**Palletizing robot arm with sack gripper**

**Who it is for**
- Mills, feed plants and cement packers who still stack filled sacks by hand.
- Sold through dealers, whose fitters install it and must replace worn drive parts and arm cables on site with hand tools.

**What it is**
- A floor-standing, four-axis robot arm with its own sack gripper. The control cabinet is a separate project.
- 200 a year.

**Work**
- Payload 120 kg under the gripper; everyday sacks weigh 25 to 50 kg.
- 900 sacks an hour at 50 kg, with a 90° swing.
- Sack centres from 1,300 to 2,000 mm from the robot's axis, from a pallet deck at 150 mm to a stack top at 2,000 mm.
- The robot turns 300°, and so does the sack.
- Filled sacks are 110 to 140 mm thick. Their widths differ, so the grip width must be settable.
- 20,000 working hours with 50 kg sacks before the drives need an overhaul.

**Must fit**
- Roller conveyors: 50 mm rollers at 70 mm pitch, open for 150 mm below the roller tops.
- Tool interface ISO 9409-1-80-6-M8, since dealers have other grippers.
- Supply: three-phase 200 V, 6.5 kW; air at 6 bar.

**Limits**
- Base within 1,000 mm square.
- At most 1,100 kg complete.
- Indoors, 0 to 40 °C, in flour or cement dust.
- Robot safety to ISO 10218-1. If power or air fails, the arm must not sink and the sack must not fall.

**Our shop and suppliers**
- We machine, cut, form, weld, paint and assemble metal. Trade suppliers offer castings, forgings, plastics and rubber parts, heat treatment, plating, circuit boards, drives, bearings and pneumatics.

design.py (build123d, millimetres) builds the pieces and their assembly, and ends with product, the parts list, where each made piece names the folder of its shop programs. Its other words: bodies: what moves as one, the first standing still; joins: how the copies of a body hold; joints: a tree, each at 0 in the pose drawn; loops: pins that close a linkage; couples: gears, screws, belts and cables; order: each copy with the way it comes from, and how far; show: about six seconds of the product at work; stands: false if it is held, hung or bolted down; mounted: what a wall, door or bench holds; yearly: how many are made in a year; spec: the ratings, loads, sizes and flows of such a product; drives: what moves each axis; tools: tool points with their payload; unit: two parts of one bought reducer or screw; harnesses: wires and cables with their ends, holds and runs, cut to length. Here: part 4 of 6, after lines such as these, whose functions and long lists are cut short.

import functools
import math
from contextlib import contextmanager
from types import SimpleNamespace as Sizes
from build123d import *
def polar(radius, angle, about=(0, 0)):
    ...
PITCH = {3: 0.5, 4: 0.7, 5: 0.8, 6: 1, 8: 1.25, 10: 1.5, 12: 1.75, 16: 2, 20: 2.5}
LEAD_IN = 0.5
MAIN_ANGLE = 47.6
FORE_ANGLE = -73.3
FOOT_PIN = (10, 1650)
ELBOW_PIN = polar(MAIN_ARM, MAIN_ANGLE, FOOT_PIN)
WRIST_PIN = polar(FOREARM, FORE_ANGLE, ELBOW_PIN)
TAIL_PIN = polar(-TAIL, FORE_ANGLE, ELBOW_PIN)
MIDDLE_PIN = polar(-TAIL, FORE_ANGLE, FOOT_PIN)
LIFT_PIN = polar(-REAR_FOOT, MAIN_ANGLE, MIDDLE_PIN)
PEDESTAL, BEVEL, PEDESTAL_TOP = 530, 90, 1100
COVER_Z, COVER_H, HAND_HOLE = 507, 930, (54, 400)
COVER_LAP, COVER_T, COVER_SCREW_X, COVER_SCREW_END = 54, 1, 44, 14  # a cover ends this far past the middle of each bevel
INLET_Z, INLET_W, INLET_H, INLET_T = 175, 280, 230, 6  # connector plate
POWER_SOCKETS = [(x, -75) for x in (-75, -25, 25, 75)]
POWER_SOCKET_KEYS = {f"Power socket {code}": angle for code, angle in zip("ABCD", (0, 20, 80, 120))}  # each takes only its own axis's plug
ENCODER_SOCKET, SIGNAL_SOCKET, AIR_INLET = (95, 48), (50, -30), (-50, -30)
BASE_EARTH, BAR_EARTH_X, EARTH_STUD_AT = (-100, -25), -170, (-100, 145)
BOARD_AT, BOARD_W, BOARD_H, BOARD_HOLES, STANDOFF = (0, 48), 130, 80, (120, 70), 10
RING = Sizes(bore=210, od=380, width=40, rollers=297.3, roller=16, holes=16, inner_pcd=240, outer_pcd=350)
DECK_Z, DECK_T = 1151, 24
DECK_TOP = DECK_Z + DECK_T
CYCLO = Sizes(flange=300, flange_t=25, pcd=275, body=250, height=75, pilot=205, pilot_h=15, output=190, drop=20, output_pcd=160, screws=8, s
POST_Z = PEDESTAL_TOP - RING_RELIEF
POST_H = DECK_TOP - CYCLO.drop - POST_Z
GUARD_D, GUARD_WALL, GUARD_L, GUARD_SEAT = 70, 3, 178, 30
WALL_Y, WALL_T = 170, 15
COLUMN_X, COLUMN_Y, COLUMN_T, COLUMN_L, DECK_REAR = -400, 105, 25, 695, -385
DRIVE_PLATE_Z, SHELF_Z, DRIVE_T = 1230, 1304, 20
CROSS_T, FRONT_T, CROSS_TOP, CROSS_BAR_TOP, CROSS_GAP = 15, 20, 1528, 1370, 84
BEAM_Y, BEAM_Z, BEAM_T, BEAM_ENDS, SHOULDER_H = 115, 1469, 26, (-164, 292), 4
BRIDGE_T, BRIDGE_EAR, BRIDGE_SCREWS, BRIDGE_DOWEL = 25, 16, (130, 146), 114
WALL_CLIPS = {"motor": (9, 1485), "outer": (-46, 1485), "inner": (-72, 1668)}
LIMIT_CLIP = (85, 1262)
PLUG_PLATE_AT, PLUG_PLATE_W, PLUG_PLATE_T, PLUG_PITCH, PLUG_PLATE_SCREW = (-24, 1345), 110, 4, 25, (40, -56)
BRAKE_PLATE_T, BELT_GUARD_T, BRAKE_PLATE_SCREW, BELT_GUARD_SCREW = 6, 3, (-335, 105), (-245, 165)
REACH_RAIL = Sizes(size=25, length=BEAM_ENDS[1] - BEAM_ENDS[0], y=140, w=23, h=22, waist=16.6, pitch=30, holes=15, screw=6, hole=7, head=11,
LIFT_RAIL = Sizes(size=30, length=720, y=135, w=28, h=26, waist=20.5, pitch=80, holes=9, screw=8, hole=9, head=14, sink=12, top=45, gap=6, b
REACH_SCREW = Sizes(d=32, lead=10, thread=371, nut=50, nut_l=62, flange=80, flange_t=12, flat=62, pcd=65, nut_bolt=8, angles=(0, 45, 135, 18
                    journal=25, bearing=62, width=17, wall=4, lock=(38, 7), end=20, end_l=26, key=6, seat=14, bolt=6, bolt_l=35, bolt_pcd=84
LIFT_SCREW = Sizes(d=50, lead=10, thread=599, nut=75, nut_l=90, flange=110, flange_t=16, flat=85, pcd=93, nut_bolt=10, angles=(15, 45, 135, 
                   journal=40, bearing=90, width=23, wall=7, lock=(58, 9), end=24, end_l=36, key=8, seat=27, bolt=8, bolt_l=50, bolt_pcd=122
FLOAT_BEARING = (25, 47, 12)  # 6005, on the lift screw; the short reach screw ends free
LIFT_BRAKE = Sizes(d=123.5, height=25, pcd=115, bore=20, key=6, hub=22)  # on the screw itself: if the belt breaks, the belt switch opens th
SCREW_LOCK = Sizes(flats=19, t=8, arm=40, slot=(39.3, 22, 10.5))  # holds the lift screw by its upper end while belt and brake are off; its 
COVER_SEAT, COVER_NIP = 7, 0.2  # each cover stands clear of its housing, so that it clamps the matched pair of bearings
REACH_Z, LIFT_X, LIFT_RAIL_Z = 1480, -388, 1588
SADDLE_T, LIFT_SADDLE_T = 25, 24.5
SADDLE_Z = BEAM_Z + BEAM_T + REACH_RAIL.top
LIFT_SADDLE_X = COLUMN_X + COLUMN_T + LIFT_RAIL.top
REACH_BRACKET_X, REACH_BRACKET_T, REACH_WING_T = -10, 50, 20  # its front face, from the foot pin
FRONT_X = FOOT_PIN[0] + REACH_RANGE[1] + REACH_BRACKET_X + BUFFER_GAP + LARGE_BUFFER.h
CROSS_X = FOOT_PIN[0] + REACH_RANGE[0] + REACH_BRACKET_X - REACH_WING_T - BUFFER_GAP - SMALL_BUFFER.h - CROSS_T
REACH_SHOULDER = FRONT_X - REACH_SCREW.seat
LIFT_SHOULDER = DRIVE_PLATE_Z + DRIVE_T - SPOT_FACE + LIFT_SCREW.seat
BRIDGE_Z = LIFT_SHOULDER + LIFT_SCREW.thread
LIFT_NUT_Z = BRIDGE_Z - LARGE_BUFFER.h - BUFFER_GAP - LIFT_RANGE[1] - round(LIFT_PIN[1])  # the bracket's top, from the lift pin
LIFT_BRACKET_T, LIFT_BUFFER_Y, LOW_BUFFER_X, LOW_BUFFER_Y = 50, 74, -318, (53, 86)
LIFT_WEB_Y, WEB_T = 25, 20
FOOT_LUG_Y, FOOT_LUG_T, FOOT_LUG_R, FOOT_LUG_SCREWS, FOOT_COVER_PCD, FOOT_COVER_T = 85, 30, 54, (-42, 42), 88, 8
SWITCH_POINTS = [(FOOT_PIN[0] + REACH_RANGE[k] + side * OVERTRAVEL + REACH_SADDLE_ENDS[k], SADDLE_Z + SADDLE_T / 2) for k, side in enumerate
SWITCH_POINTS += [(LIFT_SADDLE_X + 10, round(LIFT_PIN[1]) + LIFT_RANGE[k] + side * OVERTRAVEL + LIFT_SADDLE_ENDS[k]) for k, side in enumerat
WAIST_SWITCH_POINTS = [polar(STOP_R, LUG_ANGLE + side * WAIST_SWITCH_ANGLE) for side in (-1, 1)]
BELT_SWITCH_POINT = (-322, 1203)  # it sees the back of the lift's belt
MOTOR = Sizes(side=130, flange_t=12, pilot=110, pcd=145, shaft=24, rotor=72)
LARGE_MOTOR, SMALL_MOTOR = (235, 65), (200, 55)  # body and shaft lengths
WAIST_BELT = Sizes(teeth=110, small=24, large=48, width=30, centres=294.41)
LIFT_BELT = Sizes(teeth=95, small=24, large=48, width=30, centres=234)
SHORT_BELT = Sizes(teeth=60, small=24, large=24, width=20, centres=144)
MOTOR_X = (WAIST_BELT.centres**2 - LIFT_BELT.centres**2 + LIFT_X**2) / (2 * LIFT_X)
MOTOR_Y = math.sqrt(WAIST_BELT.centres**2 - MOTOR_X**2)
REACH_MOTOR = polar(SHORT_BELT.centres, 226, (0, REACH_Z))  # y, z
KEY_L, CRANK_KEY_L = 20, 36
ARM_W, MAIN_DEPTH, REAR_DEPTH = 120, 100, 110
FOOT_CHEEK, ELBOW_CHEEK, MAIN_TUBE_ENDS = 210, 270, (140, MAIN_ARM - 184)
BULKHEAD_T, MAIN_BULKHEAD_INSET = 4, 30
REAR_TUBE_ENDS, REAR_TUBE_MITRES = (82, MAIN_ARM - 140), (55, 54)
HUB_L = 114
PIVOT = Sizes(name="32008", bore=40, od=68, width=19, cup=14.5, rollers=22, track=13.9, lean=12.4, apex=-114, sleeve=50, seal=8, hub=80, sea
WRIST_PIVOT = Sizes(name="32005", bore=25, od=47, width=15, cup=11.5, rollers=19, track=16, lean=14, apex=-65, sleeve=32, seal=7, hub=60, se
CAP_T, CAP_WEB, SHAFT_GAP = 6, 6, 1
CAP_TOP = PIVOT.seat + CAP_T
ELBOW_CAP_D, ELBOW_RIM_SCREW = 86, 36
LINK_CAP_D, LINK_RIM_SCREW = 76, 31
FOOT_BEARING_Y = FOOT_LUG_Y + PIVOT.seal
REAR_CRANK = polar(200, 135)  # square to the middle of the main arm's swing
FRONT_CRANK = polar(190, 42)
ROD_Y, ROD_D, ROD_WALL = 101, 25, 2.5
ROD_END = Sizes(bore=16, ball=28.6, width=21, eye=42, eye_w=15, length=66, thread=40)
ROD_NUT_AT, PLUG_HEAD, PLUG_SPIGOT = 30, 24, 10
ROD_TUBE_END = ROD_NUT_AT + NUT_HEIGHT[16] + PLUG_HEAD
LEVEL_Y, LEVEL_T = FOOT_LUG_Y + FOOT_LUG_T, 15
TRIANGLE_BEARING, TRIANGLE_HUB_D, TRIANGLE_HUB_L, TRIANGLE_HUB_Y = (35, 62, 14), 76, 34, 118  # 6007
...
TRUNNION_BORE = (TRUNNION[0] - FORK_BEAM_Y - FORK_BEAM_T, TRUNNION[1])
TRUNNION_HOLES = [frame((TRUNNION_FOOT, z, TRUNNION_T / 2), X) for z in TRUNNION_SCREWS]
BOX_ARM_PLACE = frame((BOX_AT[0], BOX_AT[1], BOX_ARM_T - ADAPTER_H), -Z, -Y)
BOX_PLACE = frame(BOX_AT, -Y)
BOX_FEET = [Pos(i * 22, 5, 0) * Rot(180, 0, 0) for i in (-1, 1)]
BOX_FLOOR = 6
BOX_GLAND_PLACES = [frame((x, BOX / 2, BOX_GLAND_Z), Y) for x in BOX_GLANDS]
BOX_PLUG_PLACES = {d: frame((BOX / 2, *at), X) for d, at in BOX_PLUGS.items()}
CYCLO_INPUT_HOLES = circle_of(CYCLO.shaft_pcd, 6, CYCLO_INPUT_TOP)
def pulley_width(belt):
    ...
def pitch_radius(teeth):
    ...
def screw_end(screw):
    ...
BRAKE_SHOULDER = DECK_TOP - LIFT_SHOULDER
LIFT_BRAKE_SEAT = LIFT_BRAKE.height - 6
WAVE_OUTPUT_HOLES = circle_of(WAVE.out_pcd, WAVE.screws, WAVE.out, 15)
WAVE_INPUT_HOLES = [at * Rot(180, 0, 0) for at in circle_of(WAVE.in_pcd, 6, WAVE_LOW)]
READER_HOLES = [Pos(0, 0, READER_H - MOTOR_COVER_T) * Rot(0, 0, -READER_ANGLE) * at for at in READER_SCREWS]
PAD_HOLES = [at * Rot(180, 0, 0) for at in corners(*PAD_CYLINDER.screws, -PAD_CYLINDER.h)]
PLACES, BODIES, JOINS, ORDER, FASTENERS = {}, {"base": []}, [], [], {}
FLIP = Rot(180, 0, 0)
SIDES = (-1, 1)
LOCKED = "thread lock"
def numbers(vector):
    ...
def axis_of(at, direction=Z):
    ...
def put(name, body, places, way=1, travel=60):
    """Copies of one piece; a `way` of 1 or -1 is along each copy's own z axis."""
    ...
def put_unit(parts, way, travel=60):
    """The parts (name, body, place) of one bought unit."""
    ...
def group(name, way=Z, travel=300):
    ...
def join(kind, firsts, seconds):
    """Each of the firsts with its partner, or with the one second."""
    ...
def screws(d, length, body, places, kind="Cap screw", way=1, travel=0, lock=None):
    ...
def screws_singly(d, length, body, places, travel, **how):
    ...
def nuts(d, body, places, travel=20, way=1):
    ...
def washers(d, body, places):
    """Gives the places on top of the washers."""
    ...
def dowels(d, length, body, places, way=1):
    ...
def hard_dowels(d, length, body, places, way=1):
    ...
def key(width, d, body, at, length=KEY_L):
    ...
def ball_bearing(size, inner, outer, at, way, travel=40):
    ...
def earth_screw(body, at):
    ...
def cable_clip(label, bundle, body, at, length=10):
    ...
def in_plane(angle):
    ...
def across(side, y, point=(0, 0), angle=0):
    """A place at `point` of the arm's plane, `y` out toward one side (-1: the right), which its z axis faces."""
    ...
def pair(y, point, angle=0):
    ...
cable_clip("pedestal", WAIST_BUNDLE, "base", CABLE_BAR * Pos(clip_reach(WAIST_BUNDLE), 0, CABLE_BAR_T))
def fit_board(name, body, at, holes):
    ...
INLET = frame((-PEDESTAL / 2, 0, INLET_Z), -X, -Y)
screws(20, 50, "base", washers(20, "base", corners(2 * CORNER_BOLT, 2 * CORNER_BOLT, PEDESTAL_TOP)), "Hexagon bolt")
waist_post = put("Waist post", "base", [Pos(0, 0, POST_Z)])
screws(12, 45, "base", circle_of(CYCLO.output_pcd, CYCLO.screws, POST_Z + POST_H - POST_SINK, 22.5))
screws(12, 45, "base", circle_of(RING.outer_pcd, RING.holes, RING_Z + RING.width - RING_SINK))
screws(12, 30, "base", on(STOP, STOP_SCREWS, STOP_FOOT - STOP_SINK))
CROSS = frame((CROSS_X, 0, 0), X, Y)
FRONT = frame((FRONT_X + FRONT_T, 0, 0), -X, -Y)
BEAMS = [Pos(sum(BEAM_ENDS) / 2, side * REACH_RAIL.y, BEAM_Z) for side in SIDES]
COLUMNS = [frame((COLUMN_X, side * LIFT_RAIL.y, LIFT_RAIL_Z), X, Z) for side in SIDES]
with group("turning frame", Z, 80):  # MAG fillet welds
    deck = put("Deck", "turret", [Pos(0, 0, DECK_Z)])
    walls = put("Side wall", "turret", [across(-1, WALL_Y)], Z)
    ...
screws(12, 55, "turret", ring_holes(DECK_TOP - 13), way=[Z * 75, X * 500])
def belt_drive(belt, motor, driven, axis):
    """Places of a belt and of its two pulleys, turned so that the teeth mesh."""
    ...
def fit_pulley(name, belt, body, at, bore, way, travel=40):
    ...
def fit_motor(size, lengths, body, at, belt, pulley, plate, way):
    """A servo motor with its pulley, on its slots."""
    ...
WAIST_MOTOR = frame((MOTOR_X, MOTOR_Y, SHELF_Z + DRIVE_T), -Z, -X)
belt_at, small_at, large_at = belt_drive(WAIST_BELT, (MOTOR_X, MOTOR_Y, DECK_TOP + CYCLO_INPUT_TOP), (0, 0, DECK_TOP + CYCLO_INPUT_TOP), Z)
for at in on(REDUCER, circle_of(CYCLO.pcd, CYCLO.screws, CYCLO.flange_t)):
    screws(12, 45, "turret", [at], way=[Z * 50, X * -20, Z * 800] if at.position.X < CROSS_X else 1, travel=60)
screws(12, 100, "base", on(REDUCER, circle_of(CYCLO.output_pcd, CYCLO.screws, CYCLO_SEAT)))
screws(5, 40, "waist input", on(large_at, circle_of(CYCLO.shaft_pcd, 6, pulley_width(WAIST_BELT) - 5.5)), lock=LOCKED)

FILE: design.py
join("glue", put("Cable guard", "base", [Pos(0, 0, POST_Z + POST_H - GUARD_SEAT)], Z, 200), waist_post)  # retaining compound


# ---------------------------------------------------------------- slides
def fit_rails(name, rail, body, seats, pin, aside):
    for at in seats:
        middle = (at.inverse() * Pos(pin[0], 0, pin[1])).position.X
        _, *blocks = put_unit([(f"{name} rail", "turret", at)] + [(f"{name} guide block", body, at * Pos(middle + along, 0, 0)) for along in rail.blocks], [axis_of(at) * 2, Z * 800])
        for covered in (False, True):
            holes = [hole for hole in rail_holes(rail, rail.h - rail.sink) if covered == any(abs(hole.position.X - middle - along) < (rail.block_l + rail.head) / 2 for along in rail.blocks)]
            screws(rail.screw, 25 if rail.screw == 6 else 30, "turret", on(at, holes), way=[axis_of(at) * 45, Y * -at.position.Y / 2, Z * 700])
        ORDER[-1]["aside"] = {block: numbers(axis_of(at, X) * aside) for block in blocks}


def fit_fixed_bearing(name, screw, size, body, at, way, **bolts):
    with group(body + " bearing", way, 60):
        put(f"{name} housing", "turret", [at])
        for k in (2, 1):
            ball_bearing(size, body, "turret", at * Pos(0, 0, -k * screw.width), axis_of(at))
    put(f"{name} housing cover", "turret", [at], travel=20)
    screws_singly(screw.bolt, screw.bolt_l, "turret", on(at, housing_bolts(screw, COVER_SEAT)), screw.bolt_l + 15, **bolts)


def fit_screw_end(screw, body, at):
    """Lock nut and key at the driven end."""
    put(f"Shaft nut M{screw.journal}", body, [at * Pos(0, 0, -2 * screw.width) * FLIP], travel=90 if screw is LIFT_SCREW else 50)
    key(screw.key, screw.end, body, at * Pos(0, 0, screw_end(screw) + KEY_FROM_END))


REACH_PULLEY_X = REACH_SHOULDER - screw_end(REACH_SCREW)
reach_belt_at, reach_small_at, reach_large_at = belt_drive(SHORT_BELT, (REACH_PULLEY_X, *REACH_MOTOR), (REACH_PULLEY_X, 0, REACH_Z), -X)
REACH_MOTOR_AT = frame((FRONT_X, *REACH_MOTOR), X, -Z)
reach_motor = fit_motor("Small", SMALL_MOTOR, "reach rotor", REACH_MOTOR_AT, SHORT_BELT, reach_small_at, FRONT_T, [X * -60, Y * 60, Z * 600])
CABLE_ARM = frame((CROSS_X + CROSS_T, -WAIST_BUNDLE / 2 - CLIP_T, CABLE_ARM_Z), -Y, -X)
put("Cable arm", "turret", [CABLE_ARM], Z)
screws(6, 16, "turret", [frame((CROSS_X + CROSS_T + 4, y, CABLE_ARM_Z), X) for y in CABLE_ARM_SCREWS])
WAIST_CLIP = CABLE_ARM * Pos(CROSS_X + CROSS_T + clip_reach(WAIST_BUNDLE), 0, 0)
cable_clip("waist", WAIST_BUNDLE, "turret", WAIST_CLIP * FLIP, 12)
nuts(6, "turret", [WAIST_CLIP * Pos(0, 0, 4)])
fit_fixed_bearing("Reach", REACH_SCREW, 7305, "reach screw", frame((REACH_SHOULDER, 0, REACH_Z), -X), -X, kind="Button screw", lock=LOCKED)  # low heads leave the buffers their stroke
fit_rails("Reach", REACH_RAIL, "reach carriage", on(Pos(), BEAMS, BEAM_T), FOOT_PIN, 185)
fit_rails("Lift", LIFT_RAIL, "lift carriage", on(Pos(), COLUMNS, COLUMN_T), LIFT_PIN, -270)
cable_clip("inner", ARM_BUNDLE, "turret", across(-1, -WALL_Y, WALL_CLIPS["inner"]))
waist_motor = fit_motor("Large", LARGE_MOTOR, "waist rotor", WAIST_MOTOR, WAIST_BELT, small_at, DRIVE_T, [Z * 69, Y * 200])
put("Long belt", "turret", [belt_at], "wound")  # each belt is endless, and goes over its pulleys while its motor is loose
put("Buffer", "turret", on(CROSS, REAR_BUFFERS) + on(Pos(0, 0, DRIVE_PLATE_Z), LOW_BUFFERS), travel=15)
put("Large buffer", "turret", on(FRONT, FRONT_BUFFERS), travel=20)


# ---------------------------------------------------------------- pantograph
def taper_bearing(pivot, housing, outer, inner, at):
    cup, cone = put_unit([(f"Bearing {pivot.name} cup", outer, at), (f"Bearing {pivot.name} cone", inner, at)], axis_of(at), 40)
    join("press", [cup], housing)
    join("press", put(f"Shaft seal {pivot.sleeve}", outer, [at * Pos(0, 0, pivot.width)], travel=20), housing)
    return cone


CONES = {}


def fill_hub(pivot, hub, outer, inner, point):
    right, left = pair(HUB_L / 2 - pivot.seal - pivot.width, point)
    first = taper_bearing(pivot, hub, outer, inner, right)
    put("Pivot spacer" if pivot is PIVOT else "Wrist spacer", inner, [across(1, 0, point)], travel=100)
    CONES[point] = [first, taper_bearing(pivot, hub, outer, inner, left)]


def press_shaft(name, body, point, beyond=SHAFT_GAP / 2):
    shaft = put(name, body, [across(-1, -beyond, point)], -Y, 300)
    join("press", CONES[point], shaft)
    return shaft


def fit_bulkheads(name, body, tube, point, ends, inset):
    places = [across(-1, 0, point, MAIN_ANGLE) * frame(X * (end - side * inset), X * side, Y) for side, end in zip(SIDES, ends)]
    join("weld", put(name, body, places, travel=inset + 100), tube)


def pin_rear_link(point, angle):
    """The far cap backs the cones while the shaft is drawn in, and stops it; the near cap's middle screw then clamps cones and spacer tight."""
    near, far = pair(0, point, angle)
    for at in (far, near):
        put("Link cap", "rear link", [at], travel=150)
        screws(5, 16, "rear link", [at * Pos(LINK_RIM_SCREW, 0, CAP_TOP)], "Countersunk screw", lock=LOCKED)
        if at is far:
            press_shaft("Pivot shaft", "rear link", point)
        screws(12, 35, "rear link", [at * Pos(0, 0, CAP_TOP)], "Countersunk screw", lock=LOCKED)


SADDLE = Pos(FOOT_PIN[0], 0, SADDLE_Z)
REACH_BRACKET = frame((FOOT_PIN[0] + REACH_BRACKET_X, 0, REACH_Z), -X, -Y)
with group("main arm on its carriage", Z, 500):
    with group("main arm"):  # MAG fillet welds, their toes round the cheeks ground smooth; stress relieved before it is bored
        tube = put("Main arm tube", "main arm", [across(-1, 0, FOOT_PIN, MAIN_ANGLE)])
        fit_bulkheads("Main arm bulkhead", "main arm", tube, FOOT_PIN, MAIN_TUBE_ENDS, MAIN_BULKHEAD_INSET)
        main_cheeks = put("Foot cheek", "main arm", pair(ARM_W / 2, FOOT_PIN, MAIN_ANGLE)) + put("Elbow cheek", "main arm", pair(ARM_W / 2, ELBOW_PIN, MAIN_ANGLE + 180))
        join("weld", main_cheeks, tube)
    with group("short link", in_plane(FORE_ANGLE + 180), 150):
        hubs = put("Pivot hub", "short link", [across(-1, 0, FOOT_PIN), across(-1, 0, MIDDLE_PIN)])
        for web in put("Short link web", "short link", pair(LIFT_WEB_Y, FOOT_PIN, FORE_ANGLE + 180)):
            join("weld", hubs, [web])
        fill_hub(PIVOT, hubs[:1], "short link", "main arm", FOOT_PIN)
        fill_hub(PIVOT, hubs[1:], "short link", "rear link", MIDDLE_PIN)
    sleeves = put("Foot sleeve", "main arm", pair(0, FOOT_PIN))
    foot_shaft = press_shaft("Foot shaft", "main arm", FOOT_PIN, 0)
    join("press", sleeves, main_cheeks[:2])
    join("press", sleeves, foot_shaft)
    for side, name in zip(SIDES, ("right", "left")):
        with group(name + " foot lug", Y * side, 40):
            lug = put("Foot lug", "reach carriage", [across(side, FOOT_LUG_Y, FOOT_PIN, 90 + 90 * side)])
            cone = taper_bearing(PIVOT, lug, "reach carriage", "main arm", across(-side, -FOOT_BEARING_Y - PIVOT.width, FOOT_PIN))
        join("press", [cone], foot_shaft)
    with group("reach saddle", -Z, 40):
        saddle = put("Reach saddle", "reach carriage", [SADDLE])
        join("press", dowels(8, 20, "reach carriage", [SADDLE * Pos(*at, SADDLE_T - 10) for at in FOOT_LUG_DOWELS]), saddle)
        join("press", hard_dowels(10, 30, "reach carriage", on(SADDLE, REACH_BRACKET_DOWELS, -SADDLE_T - SHOULDER_H - 13), -1), saddle)
        put("Reach nut bracket", "reach carriage", [REACH_BRACKET], -Z)
        screws(10, 35, "reach carriage", on(SADDLE, REACH_BRACKET_HOLES, -11))
    screws(12, 30, "reach carriage", on(SADDLE, FOOT_LUG_HOLES, -13))
    put("Reach ball nut", "reach carriage", [REACH_BRACKET * Pos(0, 0, REACH_BRACKET_T)], travel=70)
    screws(8, 25, "reach carriage", on(REACH_BRACKET, nut_holes(REACH_SCREW, REACH_BRACKET_T + REACH_SCREW.flange_t)))
screws(6, 25, "reach carriage", on(SADDLE, block_holes(REACH_RAIL, SADDLE_T - 6.5)))
put("Preload ring", "reach carriage", pair(FOOT_BEARING_Y + PIVOT.width, FOOT_PIN), travel=20)
put("Foot cover", "reach carriage", [across(-1, LEVEL_Y, FOOT_PIN)], [Y * -10, Z * 300])
screws(8, 20, "reach carriage", on(across(-1, LEVEL_Y + FOOT_COVER_T, FOOT_PIN), circle_of(FOOT_COVER_PCD, 6)), travel=100)

REACH_SPINDLE = reach_large_at * Pos(0, 0, -screw_end(REACH_SCREW))
put("Reach ball screw", "reach screw", [REACH_SPINDLE], travel=700)  # turned into its nut, where it pushes out the sleeve that kept the balls
fit_screw_end(REACH_SCREW, "reach screw", REACH_SPINDLE)
fit_pulley("Reach pulley", SHORT_BELT, "reach screw", reach_large_at, REACH_SCREW.end, X)
put("Short belt", "turret", [reach_belt_at], "wound")

LIFT_PULLEY_Z = LIFT_SHOULDER + screw_end(LIFT_SCREW)
lift_belt_at, lift_small_at, lift_large_at = belt_drive(LIFT_BELT, (MOTOR_X, -MOTOR_Y, LIFT_PULLEY_Z), (LIFT_X, 0, LIFT_PULLEY_Z), Z)
LIFT_MOTOR = frame((MOTOR_X, -MOTOR_Y, DRIVE_PLATE_Z + DRIVE_T), -Z, X)
LIFT_SADDLE = frame((LIFT_SADDLE_X, 0, LIFT_PIN[1]), X, Z)
LIFT_BRACKET = Pos(LIFT_X, 0, LIFT_PIN[1] + LIFT_NUT_Z - LIFT_BRACKET_T)
LIFT_SPINDLE = lift_large_at * Pos(0, 0, -screw_end(LIFT_SCREW))
BRIDGE = Pos(0, 0, BRIDGE_Z)
fit_fixed_bearing("Lift", LIFT_SCREW, 7308, "lift screw", Pos(LIFT_X, 0, LIFT_SHOULDER), Z)
with group("lift carriage", [X * 2, Z * 400]):  # MAG fillet welds
    saddle = put("Lift saddle", "lift carriage", [LIFT_SADDLE])
    webs = put("Lift web", "lift carriage", [across(-1, y, LIFT_PIN) for y in (LIFT_WEB_Y, -LIFT_WEB_Y - WEB_T)], X)
    hub = put("Pivot hub", "lift carriage", [across(-1, 0, LIFT_PIN)], travel=120)
    join("weld", webs, saddle)
    join("weld", webs, hub)
    join("press", hard_dowels(10, 30, "lift carriage", on(LIFT_SADDLE, LIFT_BRACKET_DOWELS, -LIFT_SADDLE_T - 13), -1), saddle)
    put("Lift nut bracket", "lift carriage", [LIFT_BRACKET], -X)
    screws(12, 35, "lift carriage", on(LIFT_SADDLE, LIFT_BRACKET_HOLES, -12.5))
    fill_hub(PIVOT, hub, "lift carriage", "rear link", LIFT_PIN)
screws(8, 25, "lift carriage", on(LIFT_SADDLE, block_holes(LIFT_RAIL, LIFT_SADDLE_T - 8.5)), travel=36)
lift_screw, _ = put_unit([("Lift ball screw", "lift screw", LIFT_SPINDLE), ("Lift ball nut", "lift carriage", LIFT_BRACKET * Pos(0, 0, LIFT_BRACKET_T))], Z, 800)
screws(10, 35, "lift carriage", on(LIFT_BRACKET, nut_holes(LIFT_SCREW, LIFT_BRACKET_T + LIFT_SCREW.flange_t)), "Button screw", lock=LOCKED)
with group("top bridge", Z, 160):
    put("Top bridge", "turret", [BRIDGE])
    put("Large buffer", "turret", [BRIDGE * at * FLIP for at in mirrored((LIFT_X, LIFT_BUFFER_Y), 0)], travel=20)
join("press", ball_bearing(6005, "lift screw", "turret", LIFT_SPINDLE * Pos(0, 0, LIFT_SCREW.thread), Z)[:1], [lift_screw])
put("Circlip 25", "lift screw", [LIFT_SPINDLE * Pos(0, 0, LIFT_SCREW.thread + FLOAT_BEARING[2])], travel=35)
screws(8, 40, "turret", on(BRIDGE, BRIDGE_HOLES))
join("press", hard_dowels(10, 30, "turret", on(BRIDGE, BRIDGE_DOWELS, -30)), columns)
put("Screw lock", "turret", [BRIDGE * Pos(LIFT_X, SCREW_LOCK.arm + SCREW_LOCK.slot[0], BRIDGE_T) * Rot(0, 0, -90)])  # in store, turned away from the screw
screws(8, 25, "turret", washers(8, "turret", [BRIDGE * Pos(LIFT_X, SCREW_LOCK.arm, BRIDGE_T + SCREW_LOCK.t)]))
fit_screw_end(LIFT_SCREW, "lift screw", LIFT_SPINDLE)
fit_pulley("Lift pulley", LIFT_BELT, "lift screw", lift_large_at, LIFT_SCREW.end, -Z, 80)
lift_motor = fit_motor("Large", LARGE_MOTOR, "lift rotor", LIFT_MOTOR, LIFT_BELT, lift_small_at, DRIVE_T, [Z * 69, Y * -200])
put("Lift belt", "turret", [lift_belt_at], "wound")
SCREW_BRAKE = Pos(LIFT_X, 0, DECK_TOP) * FLIP
BRAKE_HUB = LIFT_SPINDLE * Pos(0, 0, BRAKE_SHOULDER) * FLIP
put("Brake plate", "turret", [Pos(0, 0, DECK_TOP)], -X, 150)
key(LIFT_BRAKE.key, LIFT_BRAKE.bore, "lift screw", BRAKE_HUB * Pos(0, 0, LIFT_BRAKE.hub / 2))
put_unit([("Lift brake", "turret", SCREW_BRAKE), ("Lift brake disc", "lift screw", BRAKE_HUB)], -Z, 40)
screws(5, 25, "turret", on(SCREW_BRAKE, lift_brake_holes(LIFT_BRAKE_SEAT)), way=[Z * -45, X * -200], lock=LOCKED)
put("Circlip 20", "lift screw", [BRAKE_HUB * Pos(0, 0, LIFT_BRAKE.hub)], travel=10)
for label, at in DECK_CLIP_PLACES.items():
    cable_clip(label, DECK_BUNDLE, "turret", Pos(0, 0, DECK_Z) * at, 8)
put("Belt guard", "turret", [Pos(0, 0, DECK_Z - BELT_GUARD_T)], [Z * -10, X * -300])
for length, point in ((35, BRAKE_PLATE_SCREW), (12, BELT_GUARD_SCREW)):
    screws(6, length, "turret", [at * FLIP for at in mirrored(point, DECK_Z - BELT_GUARD_T)], "Button screw", lock=LOCKED)

with group("rear link", in_plane(MAIN_ANGLE + 40), 400):  # MAG fillet welds, their toes round the cheeks ground smooth; stress relieved before it is bored
    tube = put("Rear link tube", "rear link", [across(-1, 0, MIDDLE_PIN, MAIN_ANGLE)])
    fit_bulkheads("Rear link bulkhead", "rear link", tube, MIDDLE_PIN, REAR_TUBE_ENDS, 88)
    for name, at in zip(("Right rear cheek", "Left rear cheek"), pair(ARM_W / 2, MIDDLE_PIN, MAIN_ANGLE)):
        join("weld", put(name, "rear link", [at]), tube)
    join("weld", put("Tail cheek", "rear link", pair(ARM_W / 2, TAIL_PIN, MAIN_ANGLE + 180)), tube)
pin_rear_link(LIFT_PIN, MAIN_ANGLE)
pin_rear_link(MIDDLE_PIN, MAIN_ANGLE)

FORE = across(-1, 0, ELBOW_PIN, FORE_ANGLE)
with group("forearm", in_plane(MAIN_ANGLE), 200):  # MAG welds, dressed flush
    shells = put("Forearm shell", "forearm", [FORE]) + put("Forearm side", "forearm", [FORE], Y)
    belly = put("Forearm belly", "forearm", [FORE], in_plane(FORE_ANGLE - 90), 250)
    hubs = put("Pivot hub", "forearm", [across(-1, 0, TAIL_PIN), FORE], travel=120) + put("Wrist hub", "forearm", [across(-1, 0, WRIST_PIN)], travel=120)
    join("weld", hubs + belly + shells[1:], shells[:1])
    join("weld", hubs + belly, shells[1:])
    screws(6, 6, "forearm", on(FORE, FORE_PLUG_PLACES), "Set screw")
    fill_hub(PIVOT, hubs[:1], "forearm", "rear link", TAIL_PIN)
    fill_hub(PIVOT, hubs[1:2], "forearm", "main arm", ELBOW_PIN)
    fill_hub(WRIST_PIVOT, hubs[2:], "forearm", "wrist", WRIST_PIN)
pin_rear_link(TAIL_PIN, MAIN_ANGLE + 180)
elbow_caps = pair(0, ELBOW_PIN, MAIN_ANGLE + 180)
put("Triangle journal", "main arm", elbow_caps[1:], travel=40)
screws(6, 16, "main arm", [elbow_caps[1] * Pos(ELBOW_RIM_SCREW, 0, CAP_TOP)])
press_shaft("Pivot shaft", "main arm", ELBOW_PIN)
put("Elbow cap", "main arm", elbow_caps[:1], travel=40)
screws(6, 16, "main arm", [elbow_caps[0] * Pos(ELBOW_RIM_SCREW, 0, CAP_TOP)])
screws(12, 35, "main arm", on(Pos(), elbow_caps[:1], CAP_TOP), lock=LOCKED)

# ---------------------------------------------------------------- wrist
WRIST = Pos(WRIST_PIN[0], 0, WRIST_PIN[1])
WRIST_AXIS = WRIST * Pos(WRIST_AHEAD, 0, 0)
WAVE_SEAT = WRIST_AXIS * Pos(0, 0, WRIST_SEAT) * FLIP
MOTOR_COVER = WRIST_AXIS * Pos(0, 0, WRIST_TOP)
WRIST_BRAKE = MOTOR_COVER * Pos(0, 0, MOTOR_COVER_T)
WRIST_EARTH_AT = MOTOR_COVER * Pos(*WRIST_EARTH, MOTOR_COVER_RECESS) * FLIP
READER = WRIST_AXIS * Pos(0, 0, ENCODER_Z) * Rot(0, 0, READER_ANGLE)
WRIST_STATOR = WRIST_AXIS * Pos(0, 0, STATOR_Z)
TOOL = WRIST_AXIS * Pos(0, 0, WRIST_SEAT - WAVE.out - FLANGE_T) * Rot(0, 0, GRIPPER_TURN)
with group("wrist", X, 120):
    housing = put("Wrist housing", "wrist", [WRIST])
    join("glue", put_unit([("Wrist stator", "wrist", WRIST_STATOR), ("Wrist windings", "wrist", WRIST_STATOR)], -Z, 100)[:1], housing)
    put_unit([("Wrist reducer housing", "wrist", WAVE_SEAT), ("Wrist reducer output", "gripper", WAVE_SEAT * Rot(0, 0, -GRIPPER_TURN)), ("Wrist reducer input", "wrist rotor", WAVE_SEAT)], -Z)
    screws(5, 20, "wrist", on(WAVE_SEAT, circle_of(WAVE.pcd, WAVE.screws, WAVE.flange_t, 15)))
    rotor_hub = put("Rotor hub", "wrist rotor", [WRIST_AXIS * Pos(0, 0, WAVE_INPUT_Z)], travel=80)
    screws(4, 35, "wrist rotor", on(WRIST_AXIS, circle_of(WAVE.in_pcd, 6, WAVE_INPUT_Z + ROTOR_HUB_TOP - ROTOR_HUB_SINK)), lock=LOCKED)
    join("glue", put("Wrist rotor", "wrist rotor", [WRIST_STATOR], travel=85) + put("Wrist encoder ring", "wrist rotor", [WRIST_AXIS * Pos(0, 0, ENCODER_Z)]), rotor_hub)
    with group("wrist motor cover", Z, 45):
        cover = put("Wrist motor cover", "wrist", [MOTOR_COVER])
        join("press", put("Shaft seal 8", "wrist", [WRIST_BRAKE * Pos(0, 0, -ROTOR_SEAL[2] - LEAD_IN)], travel=15), cover)
        put("Wrist encoder reader", "wrist", [READER], -1)
        screws(3, 12, "wrist", on(MOTOR_COVER, READER_SCREWS))
        for name, at in WRIST_SOCKETS.items():
            put(f"Wrist {name} socket", "wrist", [MOTOR_COVER * at], travel=15)
        wrist_earth = earth_screw("wrist", WRIST_EARTH_AT)
        put_unit([("Wrist brake", "wrist", WRIST_BRAKE), ("Wrist brake disc", "wrist rotor", WRIST_BRAKE)], Z, 20)
        put("Brake cap ring", "wrist", [WRIST_BRAKE * Pos(0, 0, BRAKE_RING_ROOM / 2)], travel=20)
        put("Brake cap", "wrist", [WRIST_BRAKE], travel=20)
        screws(3, 25, "wrist", on(WRIST_BRAKE, brake_holes(BRAKE.height + BRAKE_CAP_T)))
    *cover_screws, post_seat = on(MOTOR_COVER, motor_cover_holes(MOTOR_COVER_T))
    put("Loop post", "wrist", [post_seat])
    screws(4, 25, "wrist", cover_screws + [post_seat * Pos(0, 0, LOOP_POST_T)], "Button screw")
    flange = put("Tool flange", "gripper", [TOOL], -1)
    screws(5, 25, "gripper", [at * FLIP for at in on(TOOL, circle_of(WAVE.out_pcd, WAVE.screws, 5.5, 15))])
put("Wrist cap", "wrist", [across(1, 0, WRIST_PIN)], travel=40)
press_shaft("Wrist shaft", "wrist", WRIST_PIN)
put("Wrist cap", "wrist", [across(-1, 0, WRIST_PIN)], travel=40)
screws(8, 25, "wrist", pair(WRIST_PIVOT.seat + CAP_T, WRIST_PIN), "Countersunk screw", lock=LOCKED)


# ---------------------------------------------------------------- levelling rods
def shifted(point, by):
    return point[0] + by[0], point[1] + by[1]


POST_PIN, REAR_PIN = shifted(FOOT_PIN, REAR_CRANK), shifted(ELBOW_PIN, REAR_CRANK)
FRONT_PIN, EAR_PIN = shifted(ELBOW_PIN, FRONT_CRANK), shifted(WRIST_PIN, FRONT_CRANK)


def rod_clamp(label, body, tube, point, angle, along):
    """Two P-clips back to back stand the cables off the rod."""
    reach, rise = clip_reach(ROD_D), ROD_D / 2 + CLIP_T
    lean = math.degrees(math.atan2(rise + ARM_BUNDLE / 2 + CLIP_T, reach + clip_reach(ARM_BUNDLE)))
    x, z = polar(along, angle, point)
    at = frame((x, ROD_Y, z), in_plane(angle + 90), Y) * Rot(0, -lean, 0) * Pos(reach, 0, -rise)
    join("clamp", put(f"Cable clip {ROD_D}", body, [at], -in_plane(angle), along), tube)
    cable_clip(label, ARM_BUNDLE, body, at * Rot(0, 180, 0), 12)
    nuts(6, body, [at * Pos(0, 0, CLIP_T)])


def fit_rod(name, body, angle, ends, clamps, way):
    """`ends`: the rod's first and second pin, each with the body that carries it."""
    eyes = [across(1, ROD_Y, point, angle + 180 * k) for k, (point, _) in enumerate(ends)]
    studs = [frame(eye.position, axis_of(eye, X), axis_of(eye, Y)) for eye in eyes]
    with group(body, way, 100):
        tube = put(name, body, [studs[0] * Pos(0, 0, ROD_TUBE_END)])
        join("weld", put("Rod plug", body, on(Pos(), studs, ROD_TUBE_END - PLUG_HEAD), -1), tube)  # TIG
        for number, along in reversed(list(enumerate(clamps, 1))):
            rod_clamp(f"{body} {number}", body, tube, ends[0][0], angle, along)
        for eye, stud, (_, carrier) in zip(eyes, studs, ends):
            with group(f"{body} end on {carrier}", -axis_of(stud), 50):
                put_unit([("Rod end", body, eye), ("Rod end ball", carrier, eye)], Z)
                nuts(16, body, [stud * Pos(0, 0, ROD_NUT_AT)], 45)


def pin_rod(point, body):
    put("Rod spacer", body, [across(1, LEVEL_Y - ROD_GAP, point)], -X, 40)
    put("Rod pin", body, [across(1, ROD_Y - ROD_END.width / 2, point)], -1)


def lock_rod_pin(point, body):
    nuts(12, body, washers(12, body, [across(1, LEVEL_Y + LEVEL_T, point)]), 12)


with group("rear rod on its post", [Y * 10, Z * 400]):
    put("Level post", "reach carriage", [across(-1, -LEVEL_Y - LEVEL_T, FOOT_PIN)])
    fit_rod("Rear rod", "rear rod", MAIN_ANGLE, [(POST_PIN, "reach carriage"), (REAR_PIN, "triangle")], REAR_ROD_CLAMPS, -Y)
    pin_rod(POST_PIN, "reach carriage")
    lock_rod_pin(POST_PIN, "reach carriage")
    pin_rod(REAR_PIN, "triangle")
screws(8, 30, "reach carriage", on(across(1, LEVEL_Y + LEVEL_T, FOOT_PIN), circle_of(FOOT_COVER_PCD, 6)), travel=100)
with group("level triangle", Y, 50):
    hub = put("Triangle hub", "triangle", [across(1, TRIANGLE_HUB_Y, ELBOW_PIN)])
    join("weld", put("Level triangle", "triangle", [across(-1, -LEVEL_Y - LEVEL_T, ELBOW_PIN)], Y), hub)
    inner = JOURNAL_END - TRIANGLE_HUB_L
    join("press", ball_bearing(6007, "main arm", "triangle", across(1, inner, ELBOW_PIN), -Y)[1:], hub)
    put("Journal spacer", "main arm", [across(1, inner + TRIANGLE_BEARING[2], ELBOW_PIN)])
    join("press", ball_bearing(6007, "main arm", "triangle", across(1, JOURNAL_END - TRIANGLE_BEARING[2], ELBOW_PIN), Y)[1:], hub)
put("Journal washer", "main arm", [across(1, JOURNAL_END, ELBOW_PIN)])
screws(12, 90, "main arm", [across(1, JOURNAL_END + 6, ELBOW_PIN)], lock=LOCKED)
lock_rod_pin(REAR_PIN, "triangle")
put("Ear spacer", "wrist", [across(1, EAR_FACES[1], EAR_PIN)])
fit_rod("Front rod", "front rod", FORE_ANGLE, [(FRONT_PIN, "triangle"), (EAR_PIN, "wrist")], FRONT_ROD_CLAMPS, X)
pin_rod(FRONT_PIN, "triangle")
lock_rod_pin(FRONT_PIN, "triangle")
put("Ear pin", "wrist", [across(1, EAR_FACES[0], EAR_PIN)], -1, 70)
nuts(12, "wrist", washers(12, "wrist", [across(1, EAR_FACES[0] + EAR_PIN_GRIP, EAR_PIN)]), 12)
cable_clip("ear", ARM_BUNDLE, "wrist", across(-1, EAR_HEAD[1] - EAR_FACES[0], EAR_PIN, 20))

# ---------------------------------------------------------------- gripper
FORKS = {"right": TOOL * Rot(0, 0, 180), "left": TOOL}
PLATE_TOP = TOOL * Pos(0, 0, -ADAPTER_H)
PLATE_UNDER = TOOL * Pos(0, 0, PLATE_Z)
JUNCTION_BOX = TOOL * BOX_PLACE
BOX_SOCKET = JUNCTION_BOX * BOX_GLAND_PLACES[2]
MANIFOLD = PLATE_TOP * Pos(*MANIFOLD_AT, 0)
AIR_ELBOW = PLATE_TOP * Pos(*AIR_ELBOW_AT, BOX_ARM_T)
TRUNNIONS = {hand: at * Pos(0, *TRUNNION) * Rot(-CYLINDER.tilt, 0, 0) for hand, at in FORKS.items()}

def fit_fork(hand, at):
    body, along, outward = hand + " fork", axis_of(at, X), axis_of(at, Y)
    shaft, bar = at * frame((0, *FORK_PIVOT), X, Y), at * Pos(0, *TINE_BAR_AT)

    def ends(x):
        return [at * frame((side * x, *FORK_PIVOT), X * side, Y) for side in SIDES]

    def upright(y):
        return at * frame((0, y, 0), Y, -X)

    with group(body, -Z, 100):
        spindle = put("Fork shaft", body, [shaft])
        key(6, FORK_SHAFT_D, body, shaft * Pos(0, 0, CRANK_KEY), CRANK_KEY_L)
        crank = put("Fork crank", body, [shaft * Pos(0, 0, -CRANK_T / 2)], travel=170)
        screws(6, 8, body, [shaft * frame((-FORK_SHAFT_D / 2 - 8, 0, 0), -X)], "Set screw")
        join("press", put("Plain bush 12x12", body, [at * frame((-CRANK_T / 2, *CRANK_PIN), X)]), crank)
        lugs = put("Fork lug", "gripper", ends(FORK_LUG_X), travel=100)
        for lug, place in zip(lugs, ends(FORK_LUG_X + FORK_LUG_T - FORK_BEARING[2])):
            join("press", ball_bearing(6904, body, "gripper", place, axis_of(place), 90), spindle + [lug])
        put("Fork spacer", body, ends(FORK_LUG_X + FORK_LUG_T), travel=80)
        put("Fork beam", "gripper", [upright(FORK_BEAM_Y)])
        beam_holes = [upright(FORK_BEAM_Y) * Pos(*point, FORK_BEAM_T) for point in FORK_BEAM_HOLES]
        screws(6, 25, "gripper", beam_holes[:2])
        put("Side plate hanger", "gripper", [upright(FORK_BEAM_Y - HANGER_T)], -Z)
        screws(6, 30, "gripper", beam_holes[2:])
        put("Side plate", "gripper", [upright(SIDE_PLATE_Y)], -1)
        screws(6, 16, "gripper", [upright(SIDE_PLATE_Y) * Pos(*point, 0) * FLIP for point in SIDE_PLATE_HOLES], "Button screw")
        fit_fork_cylinder(hand, at)
        sliders = [at * frame((side * GUIDE_X, FORK_LUG_Y + SLIDER_L / 2, GUIDE_Z), Y * -side, X * side) for side in SIDES]
        slider_copies = put("Guide slider", "gripper", sliders, Z)
        screws(6, 40, "gripper", [place for slider in sliders for place in on(slider, SLIDER_HOLES, -10)])
        screws(5, 40, "gripper", [place for slider in sliders for place in on(slider, PINCH_HOLES)])
        for side, z in zip(SIDES, FORK_KEYS):
            key(6, FORK_SHAFT_D, body, shaft * Pos(0, 0, z))
            put("Fork lever", body, [shaft * Pos(0, 0, side * (LEVER_X + LEVER_T / 2) - LEVER_T / 2)], along * side)
        put("Lever washer", body, ends(LEVER_X + LEVER_T))
        washer_faces = ends(LEVER_X + LEVER_T + LEVER_WASHER_T)
        screws(5, 20, body, [place for face in washer_faces for place in on(face, circle_of(LEVER_PCD, 4, start=45))])
        screws(6, 20, body, washer_faces, lock=LOCKED)
        with group(hand + " tines", -Z, 60):
            put("Tine bar", body, [bar])
            for k, x in enumerate(TINE_X):
                with group(f"{hand} tine {k + 1}", -Z, 60):
                    put("Tine", body, [bar * Pos(x, 0, -TINE_BAR / 2)])
                    nuts(TINE_D, body, [bar * Pos(x, 0, -TINE_BAR / 2) * FLIP], 60, Z)
            nuts(TINE_D, body, [bar * Pos(x, 0, TINE_BAR / 2) for x in TINE_X], 30)
        screws(8, 30, body, [bar * frame((side * (LEVER_X + LEVER_T / 2), TINE_BAR / 2 + LEVER_TOE, 0), Y) for side in SIDES], lock=LOCKED)
    return slider_copies


def fit_fork_cylinder(hand, at):
    along, cylinder = axis_of(at, X), TRUNNIONS[hand]
    blocks = [at * frame((side * (TRUNNION_X + TRUNNION_T / 2) - TRUNNION_T / 2, FORK_BEAM_Y + FORK_BEAM_T, 0), X, Y) for side in SIDES]
    with group(hand + " cylinder", axis_of(at, Y), 120):
        put_unit([("Fork cylinder", hand + " cylinder", cylinder), ("Fork piston rod", hand + " piston", cylinder)], Z)
        for number, (side, place) in enumerate(zip(SIDES, blocks), 1):
            with group(f"{hand} trunnion block {number}", along * side, 20):
                block = put("Trunnion block", "gripper", [place])
                join("press", put("Plain bush 16x15", "gripper", [place * Pos(*TRUNNION_BORE, 0)]), block)
    screws(6, 25, "gripper", [hole for place in blocks for hole in on(place, TRUNNION_HOLES)])
    clevis = cylinder * frame((-CLEVIS_W / 2, -CLEVIS_REACH, 0), X)
    put("Clevis pin", hand + " piston", [clevis], [along * -35, Z * 60])
    put("Circlip 12", hand + " piston", [clevis * Pos(0, 0, CLEVIS_W)], travel=10)


join("press", dowels(8, 20, "gripper", [TOOL * Pos(*FLANGE_DOWEL, 10) * FLIP]), flange)
put("Gripper adapter", "gripper", [TOOL], -1)
screws(8, 30, "gripper", [at * FLIP for at in on(TOOL, circle_of(FLANGE_PCD, 6, 12 - ADAPTER_H))])
with group("gripper", -Z, 100):
    put("Gripper plate", "gripper", [PLATE_UNDER])
    supports = [TOOL * across(-1, -y, (side * GUIDE_X, GUIDE_Z)) for side in SIDES for y in GUIDE_SUPPORTS]
    put("Guide support", "gripper", on(Pos(), supports, -SUPPORT_T / 2), -Z)
    put_unit([("Pad cylinder", "gripper", PLATE_UNDER), ("Pad piston", "pad", PLATE_UNDER)], -Z)
    screws(6, 20, "gripper", on(PLATE_TOP, [Pos(*at, 0) for at in SUPPORT_HOLES], -6.5))
    screws(6, 20, "gripper", on(PLATE_TOP, corners(*PAD_CYLINDER.screws), -6.5))
    right_sliders, left_sliders = [fit_fork(hand, at) for hand, at in FORKS.items()]
    guide_bars = put("Guide bar", "gripper", [TOOL * frame((side * GUIDE_X, 0, GUIDE_Z), Y) for side in SIDES], travel=PLATE_L + 10)
    for side, row in zip(SIDES, (supports[:4], supports[4:])):
        screws(6, 8, "gripper", [at * frame((0, -GUIDE_D / 2 - 8, 0), -Y) for at in row], "Set screw", [Z * -25, axis_of(TOOL, X) * 250 * side])
    join("clamp", left_sliders + right_sliders[::-1], guide_bars * 2)
    put("Valve manifold", "gripper", [MANIFOLD])
    screws(6, 30, "gripper", on(PLATE_TOP, [Pos(*at, MANIFOLD_H) for at in MANIFOLD_HOLES]))
    for label, (x, y) in PLATE_CLIPS.items():
        cable_clip(label, PLATE_BUNDLE, "gripper", PLATE_TOP * Pos(x, y, 0) * Rot(0, 0, 180 * (x > 0)), 12)
    with group("junction box", [Z * 5, axis_of(TOOL, Y) * -120]):
        put("Junction box", "gripper", [JUNCTION_BOX])
        put("Box arm", "gripper", [TOOL * BOX_ARM_PLACE], axis_of(TOOL, Y))
        screws(5, 12, "gripper", on(JUNCTION_BOX, BOX_FEET, BOX_ARM_T), "Button screw")
        box_glands = put("Small cable gland", "gripper", on(JUNCTION_BOX, BOX_GLAND_PLACES[:1])) + put("Cable gland", "gripper", on(JUNCTION_BOX, BOX_GLAND_PLACES[1:2]))
        put("Gripper socket", "gripper", [BOX_SOCKET], travel=15)
        for d, place in BOX_PLUG_PLACES.items():
            put(f"Blanking plug M{d}", "gripper", [JUNCTION_BOX * place])
        put("Air elbow", "gripper", [AIR_ELBOW])
        fit_board("Gripper board", "gripper", JUNCTION_BOX * Pos(0, IO_BOARD_Y, BOX_FLOOR + STANDOFF), [Pos(*at, 0) for at in IO_BOARD_HOLES])
    screws(6, 16, "gripper", on(PLATE_TOP, [Pos(*at, BOX_ARM_T) for at in BOX_ARM_HOLES]))
screws_singly(10, 25, "gripper", [at * FLIP for at in on(PLATE_UNDER, circle_of(ADAPTER_PCD, 6))], 90)
with group("press pad", [Z * -60, axis_of(TOOL, X) * 400]):
    pad = put("Press pad", "pad", [PLATE_UNDER * Pos(0, 0, -PAD_CYLINDER.h - PAD_T)])
    join("glue", put("Pad face", "pad", [PLATE_UNDER * Pos(0, 0, -PAD_CYLINDER.h - PAD_T - PAD_FACE_T)], -1), pad)
screws(6, 12, "pad", on(PLATE_UNDER, PAD_HOLES, PAD_T), "Button screw")

# ---------------------------------------------------------------- electrics and covers
SWITCHES = [across(-1, WALL_Y - 1, at) for at in SWITCH_POINTS] + [Pos(*at, DECK_Z) for at in WAIST_SWITCH_POINTS]  # screwed in or out to set where they trip
BELT_SWITCH = across(-1, WALL_Y - 1, BELT_SWITCH_POINT)
switches = put("Limit switch", "turret", SWITCHES, travel=30) + put("Belt switch", "turret", [BELT_SWITCH], travel=25)
put("Switch nut", "turret", on(Pos(), [*SWITCHES[:4], BELT_SWITCH], WALL_T + 1) + on(Pos(), SWITCHES[4:], DECK_T), travel=25)
SWITCH_EXITS = [X, -X, -Z, in_plane(-30), Vector(*polar(1, -10)), X, in_plane(-120)]
SWITCH_PLUGS = [frame((at * Pos(0, 0, SWITCH_L)).position, axis_of(at), way) for at, way in zip([*SWITCHES, BELT_SWITCH], SWITCH_EXITS)]
switch_plugs = put("Switch plug", "turret", SWITCH_PLUGS, travel=10)
PLUG_PLATE = across(-1, -WALL_Y - WALL_T - PLUG_PLATE_T, PLUG_PLATE_AT)
*TURRET_SOCKETS, TURRET_UNION = [PLUG_PLATE * at * FLIP for at in PLUG_PLACES.values()]  # on the plate's outer face
SOCKET_SEAT = Pos(0, 0, -PLUG_PLATE_T - M12_COLLAR)
with group("plug plate", Y, 60):
    put("Plug plate", "turret", [PLUG_PLATE])
    for name, at in zip(PLUG_PLACES, TURRET_SOCKETS):
        put(f"Arm {name} socket", "turret", [at * SOCKET_SEAT], -1, 25)
    put("Switch nut", "turret", TURRET_SOCKETS, travel=20)
    put("Air inlet", "turret", [TURRET_UNION], travel=20)
    put("Air inlet nut", "turret", [TURRET_UNION * Pos(0, 0, -PLUG_PLATE_T) * FLIP], travel=20)
screws(6, 16, "turret", [PLUG_PLATE * at * FLIP for at in PLUG_PLATE_HOLES])
cable_clip("waist limits", LIMIT_BUNDLE, "turret", across(1, WALL_Y + WALL_T, LIMIT_CLIP), 8)
for side, label, bundle in zip(SIDES, ("lift motor", "waist motor"), (LIFT_BUNDLE, ARM_BUNDLE)):
    cable_clip(label, bundle, "turret", across(side, WALL_Y + WALL_T, WALL_CLIPS["motor"]))
cable_clip("outer", ARM_BUNDLE, "turret", across(1, WALL_Y + WALL_T, WALL_CLIPS["outer"]))

BASE_EARTH_AT = INLET * Pos(*BASE_EARTH, 0) * FLIP
with group("connector plate", -X, 60):
    put("Connector plate", "base", [INLET])
    for name, at in zip([*POWER_SOCKET_KEYS, "Encoder socket", "Signal socket"], [*POWER_SOCKETS, ENCODER_SOCKET, SIGNAL_SOCKET]):
        put(name, "base", [INLET * Pos(*at, 0)], -1, 35)
        put("Socket nut", "base", [INLET * Pos(*at, INLET_T)], travel=30)
    put("Air inlet", "base", [INLET * Pos(*AIR_INLET, INLET_T)], travel=20)
    put("Air inlet nut", "base", [INLET * Pos(*AIR_INLET, 0) * FLIP], travel=20)
    plate_earth = earth_screw("base", BASE_EARTH_AT)
    fit_board("Encoder board", "base", INLET * Pos(*BOARD_AT, -STANDOFF) * Rot(0, 180, 0), corners(*BOARD_HOLES))
screws(5, 12, "base", on(INLET, corners(*INLET_SCREWS, INLET_T)), "Button screw")
cable_clip("loop", LOOP_BUNDLE, "wrist", post_seat * LOOP_CLIP)
nuts(4, "wrist", [post_seat * LOOP_CLIP * Pos(0, 0, -LOOP_POST_T) * FLIP], 10)
put("Junction box lid", "gripper", [JUNCTION_BOX * Pos(0, 0, BOX_DEPTH)])
screws(4, 12, "gripper", on(JUNCTION_BOX, corners(2 * BOX_SCREW, 2 * BOX_SCREW, BOX_DEPTH + BOX_LID)), "Button screw")
for side in SIDES:
    at = frame((0, side * (PEDESTAL / 2 + COVER_T), COVER_Z), Y * -side)
    put("Side cover", "base", [at], -1, 120)
    screws(5, 10, "base", on(at, COVER_SCREWS), "Button screw")
for side, name in zip(SIDES, ("Right shroud", "Left shroud")):
    put(name, "turret", [Pos()], Y * side, 300)
    put("Large washer", "turret", shroud_screws(side)[1:], travel=10)
    screws(6, 12, "turret", on(Pos(), shroud_screws(side)[1:], LARGE_WASHER_T), "Button screw", lock="nylon patch")  # liquid lock would crack the ABS
right_strap, left_strap = [shroud_screws(side)[0] * Pos(0, 0, STRAP_T) for side in SIDES]
put("Shroud strap", "turret", [frame((SHROUD_FRONT + STRAP_T / polar(1, FRONT_DRAFT)[0], 0, STRAP_Z), -axis_of(right_strap), -axis_of(right_strap, Y))], X)
screws(6, 12, "turret", [right_strap, left_strap], "Button screw", lock="nylon patch")

# ================================================================ pieces
BLUE, WHITE, RED, BLACK = "#1446b4 paint", "#f1eee6 paint", "#d2222a paint", "blackened steel"
S235, S355, C45, ALUMINIUM, STAINLESS = "mild steel S235", "structural steel S355", "steel C45", "aluminium 6061-T6", "stainless steel 304"
MADE = [
    (S235, BLUE, "Floor plate, Front pedestal shell, Rear pedestal shell, Head plate, Cable bar, Side cover, Connector plate, Base plate, Deck, Side wall, Drive plate, "
                 "Motor shelf, Cross plate, Front plate, Rail beam, Right rail column, Left rail column, Plug plate, Brake plate, Cable arm, Front bracket, Rear bracket, Foot cover, Rear rod, Front rod, Rod plug"),
    (S355, BLUE, "Stop block, Stop lug, Top bridge, Reach saddle, Foot lug, Reach nut bracket, Lift saddle, Lift web, Lift nut bracket, "
                 "Rear link tube, Rear link bulkhead, Right rear cheek, Left rear cheek, Tail cheek, Level post, Level triangle, Triangle hub"),
    (S355, WHITE, "Main arm tube, Main arm bulkhead, Foot cheek, Elbow cheek, Short link web, Forearm shell, Forearm side, Forearm belly, Pivot hub, Wrist hub"),
    (S235, WHITE, "Shroud strap, Loop post"),
    (C45, BLUE, "Link cap, Wrist cap, Elbow cap, Triangle journal"),
    (C45, BLACK, "Waist post, Ring spacer, Reach housing, Lift housing, Reach housing cover, Lift housing cover, Journal spacer, Journal washer, Foot sleeve, Preload ring, Rod pin, Ear pin, "
                 "Pivot spacer, Wrist spacer, Rod spacer, Ear spacer, Rotor hub, Lever washer, Fork crank"),
    ("alloy steel 42CrMo4", "ground steel", "Pivot shaft, Wrist shaft, Foot shaft"),
    ("ABS", "#f1eee6 plastic", "Right shroud, Left shroud"),
    ("aluminium A356", WHITE, "Wrist housing"),
    (C45, "zinc steel", "Wrist motor cover, Tool flange, Fork shaft, Tine bar"),
    (C45, "chrome", "Guide bar"),
    (ALUMINIUM, "aluminium", "Gripper adapter, Gripper plate, Guide support, Guide slider, Fork spacer, Side plate hanger, Trunnion block, Press pad, Cable guard"),
    (ALUMINIUM, "black anodised aluminium", "Brake cap"),
    ("rubber NBR", "black rubber", "Pad face"),
    (ALUMINIUM, RED, "Fork beam, Fork lug"),
    (S235, RED, "Fork lever, Screw lock"),
    ("aluminium 5052-H32", "aluminium", "Box arm, Belt guard"),
    (ALUMINIUM, "#b9b8b0 paint", "Junction box, Junction box lid"),
    (STAINLESS, "stainless steel", "Tine, Side plate"),
    ("FR4", "green", "Encoder board, Gripper board"),
]


def thread(male, d, pitch, start, end):
    return {"male": male, "d": d, "pitch": pitch, "from": [0, 0, start], "to": [0, 0, end]}


def tapped(places, d, depth):
    return [{"male": False, "d": d, "pitch": PITCH[d], "from": numbers(at.position), "to": numbers((at * Pos(0, 0, -depth)).position)} for at in places]


def bought(description, material, finish, parts):
    """The pieces of one bought item: name -> grams, or (grams, threads)."""
    entries = {}
    for name, data in parts.items():
        grams, threads = data if isinstance(data, tuple) else (data, None)
        entries[name] = {"bought": description, "material": material, "finish": finish, "grams": grams, **({"threads": threads} if threads else {})}
    return entries


def pulley_entry(name, belt, teeth, bore, grams, flanges="no"):
    rim = pitch_radius(teeth) - 4
    threads = tapped([frame((0, rim, pulley_width(belt) / 2), Y)], 6, rim - bore / 2) if bore < CYCLO.bore else None
    return bought(f"timing pulley 8M, {teeth} teeth, {belt.width} mm belt, {flanges} flanges, bore {bore}", "steel", BLACK, {name: (grams, threads)})


def slide_entries(name, rail, kind, screw, ratings, grams):
    lock = -2 * screw.width
    return {
        **bought(f"profile rail and carriage {rail.size}, {kind}, {rail.length} long, {ratings[0]} kN", "bearing steel", "ground steel",
                 {f"{name} rail": grams[0], f"{name} guide block": (grams[1], tapped(corners(rail.grid, rail.grid, rail.top), rail.screw, rail.deep))}),
        **bought(f"ball screw and nut {screw.d} x {screw.lead}, thread {screw.thread} long, {ratings[1]} kN", "bearing steel", "bright steel",
                 {f"{name} ball screw": (grams[2], [thread(True, screw.d, screw.lead, 0, screw.thread), thread(True, screw.journal, 1.5, lock + 1, screw_end(screw) + screw.end_l)]),
                  f"{name} ball nut": (grams[3], [thread(False, screw.d, screw.lead, screw.flange_t - screw.nut_l, screw.flange_t)])}),
    }


def bearing_entry(description, size, inner, outer):
    return bought(description, "bearing steel", "ground steel", {f"Bearing {size} inner ring": inner, f"Bearing {size} outer ring": outer})


SWITCH_THREADS = [thread(True, 12, 1, 0, SWITCH_L - 7), thread(True, 8, 1, SWITCH_L - 7, SWITCH_L)]
M12_POWER, M12_ENCODER, M12_SIGNAL = "M-coded, 5 pins and earth, 630 V 8 A", "A-coded, 8 pins, 30 V 2 A", "A-coded, 12 pins, 30 V 1.5 A"
FRAMELESS_MOTOR = f"frameless torque motor {STATOR.od} x {STATOR.stack}, bore {STATOR.rotor_bore}, 200 V 2.8 A, 3400 rpm, 2.1 N m continuous, 5.1 N m peak"


def small_socket_entry(name, insert, rear=False):
    """The supply's side has the shrouded contacts."""
    ends = (M12_COLLAR, REAR_SOCKET_H) if rear else (0, -M12_BACK)
    return bought(f"M12 panel socket, {insert}, {'female, rear' if rear else 'male, front'} mounting", "brass", "nickel", {name: (18, [thread(True, 12, 1, *ends)])})


PIECES = {
    **{name: {"folder": name.lower().replace(" ", "_"), "material": material, "finish": finish} for material, finish, names in MADE for name in names.split(", ")},
    **FASTENERS,
    **bought("bolted crossed roller bearing 210 x 380 x 40, static 281 kN", "bearing steel", "ground steel",
             {"Slewing outer ring": 11895, "Slewing inner ring": (9405, tapped(ring_holes(RING.width), 12, RING.width))}),
    **bought("cycloidal reducer, hollow, 80 to 1, 1600 N m, bore 80", "alloy steel", "grey steel",
             {"Waist reducer casing": 15500, "Waist reducer output": 12000, "Waist reducer input": (3300, tapped(CYCLO_INPUT_HOLES, 5, 12))}),
    **bought("AC servo motor 200 V 4 kW, 12.7 N m, 3000 rpm, with 24 V brake 16 N m and absolute encoder", "steel", "black paint", {"Large servo motor": 10500, "Large motor rotor": 4200}),
    **bought("AC servo motor 200 V 2 kW, 9.55 N m, 2000 rpm, with 24 V brake 14 N m and absolute encoder", "steel", "black paint", {"Small servo motor": 7000, "Small motor rotor": 3100}),
    **pulley_entry("Waist pulley", WAIST_BELT, WAIST_BELT.large, CYCLO.bore, 1740),
    **pulley_entry("Lift pulley", LIFT_BELT, LIFT_BELT.large, LIFT_SCREW.end, 2840),
    **pulley_entry("Large motor pulley", LIFT_BELT, LIFT_BELT.small, MOTOR.shaft, 590, "two"),
    **pulley_entry("Reach pulley", SHORT_BELT, SHORT_BELT.large, REACH_SCREW.end, 430),
    **pulley_entry("Small motor pulley", SHORT_BELT, SHORT_BELT.small, MOTOR.shaft, 430, "two"),
    **bought("timing belt 8M, 8 mm pitch, 30 wide, endless, 880 long, 110 teeth", "rubber", "black rubber", {"Long belt": 148}),
    **bought("timing belt 8M, 8 mm pitch, 30 wide, endless, 760 long, 95 teeth", "rubber", "black rubber", {"Lift belt": 128}),
    **bought("timing belt 8M, 8 mm pitch, 20 wide, endless, 480 long, 60 teeth", "rubber", "black rubber", {"Short belt": 55}),
    **slide_entries("Reach", REACH_RAIL, "roller", REACH_SCREW, (27.7, 47.1), (1420, 500, 2440, 750)),
    **slide_entries("Lift", LIFT_RAIL, "standard", LIFT_SCREW, (38.7, 95), (3210, 880, 9150, 2000)),
    **bearing_entry("sealed angular contact ball bearing 7305 B-2RS, 25 x 62 x 17, 26 kN", 7305, 85, 145),
    **bearing_entry("sealed angular contact ball bearing 7308 B-2RS, 40 x 90 x 23, 50 kN", 7308, 230, 380),
    **bearing_entry("ball bearing 6007-2RS, 35 x 62 x 14", 6007, 55, 100),
    **bearing_entry("ball bearing 6904-2RS, 20 x 37 x 9", 6904, 13, 24),
    **bearing_entry("ball bearing 6005-2RS, 25 x 47 x 12", 6005, 30, 50),
    **bought("taper roller bearing 32008, 40 x 68 x 19", "bearing steel", "ground steel", {"Bearing 32008 cup": 89, "Bearing 32008 cone": 181}),
    **bought("taper roller bearing 32005, 25 x 47 x 15", "bearing steel", "ground steel", {"Bearing 32005 cup": 36, "Bearing 32005 cone": 74}),
    **bought("rotary shaft seal 50 x 68 x 8, type A, nbr", "rubber", "black rubber", {"Shaft seal 50": 24}),
    **bought("rotary shaft seal 32 x 47 x 7, type A, nbr", "rubber", "black rubber", {"Shaft seal 32": 12}),
    **bought("rotary shaft seal 8 x 16 x 5, type A, nbr", "rubber", "black rubber", {"Shaft seal 8": 1.5}),
    "Brake cap ring": {"bought": "ORING 57x1.5"},
    **bought("spherical rod end, bore 16, stud M16, 23 kN", "steel", "zinc steel",
             {"Rod end": (132, [{"male": True, "d": 16, "pitch": 2, "from": [ROD_END.length, 0, 0], "to": [ROD_END.length - ROD_END.thread, 0, 0]}]), "Rod end ball": 53}),
    **bought("strain wave reducer, hollow unit 32, 80 to 1, 118 N m, bore 36", "alloy steel", "bright steel",
             {"Wrist reducer housing": 3060, "Wrist reducer output": (900, tapped(WAVE_OUTPUT_HOLES, 5, 7.5)), "Wrist reducer input": (400, tapped(WAVE_INPUT_HOLES, 4, 6))}),
    **bought(FRAMELESS_MOTOR, "steel", "steel", {"Wrist stator": 545, "Wrist rotor": 335}),
    **bought(FRAMELESS_MOTOR, "copper", "copper", {"Wrist windings": 335}),
    **bought("magnetic absolute encoder, multi-turn, 5 V, hubless ring 41 x 15 and reader", "steel", "zinc", {"Wrist encoder ring": 85, "Wrist encoder reader": (32, tapped(READER_HOLES, 3, 8))}),
    **bought("spring-applied brake 30 N m, 24 V 21 W, bore 20, 123.5 x 24, with M8 connector", "steel", "zinc steel", {"Lift brake": 1400, "Lift brake disc": 250}),
    **bought("spring-applied holding brake 1.3 N m, 24 V, with friction plate, bore 8 with a flat, 56 x 15", "steel", "zinc steel", {"Wrist brake": 190, "Wrist brake disc": 18}),
    **bought("compact air cylinder 63 x 50, double-acting, front trunnion, with end lock 2140 N when drawn in, rod clevis and reed switch", "aluminium", "aluminium", {"Fork cylinder": 1450}),
    **bought("compact air cylinder 63 x 50, double-acting, front trunnion, with end lock 2140 N when drawn in, rod clevis and reed switch", "steel", "bright steel", {"Fork piston rod": 480}),
    **bought("clevis pin 12 with head and circlip groove", "steel", "zinc steel", {"Clevis pin": 29}),
    **bought("guided compact air cylinder 32 x 80, double-acting", "aluminium", "aluminium",
             {"Pad cylinder": (1400, tapped(corners(*PAD_CYLINDER.screws), 6, 14)), "Pad piston": (900, tapped(PAD_HOLES, 6, 10))}),
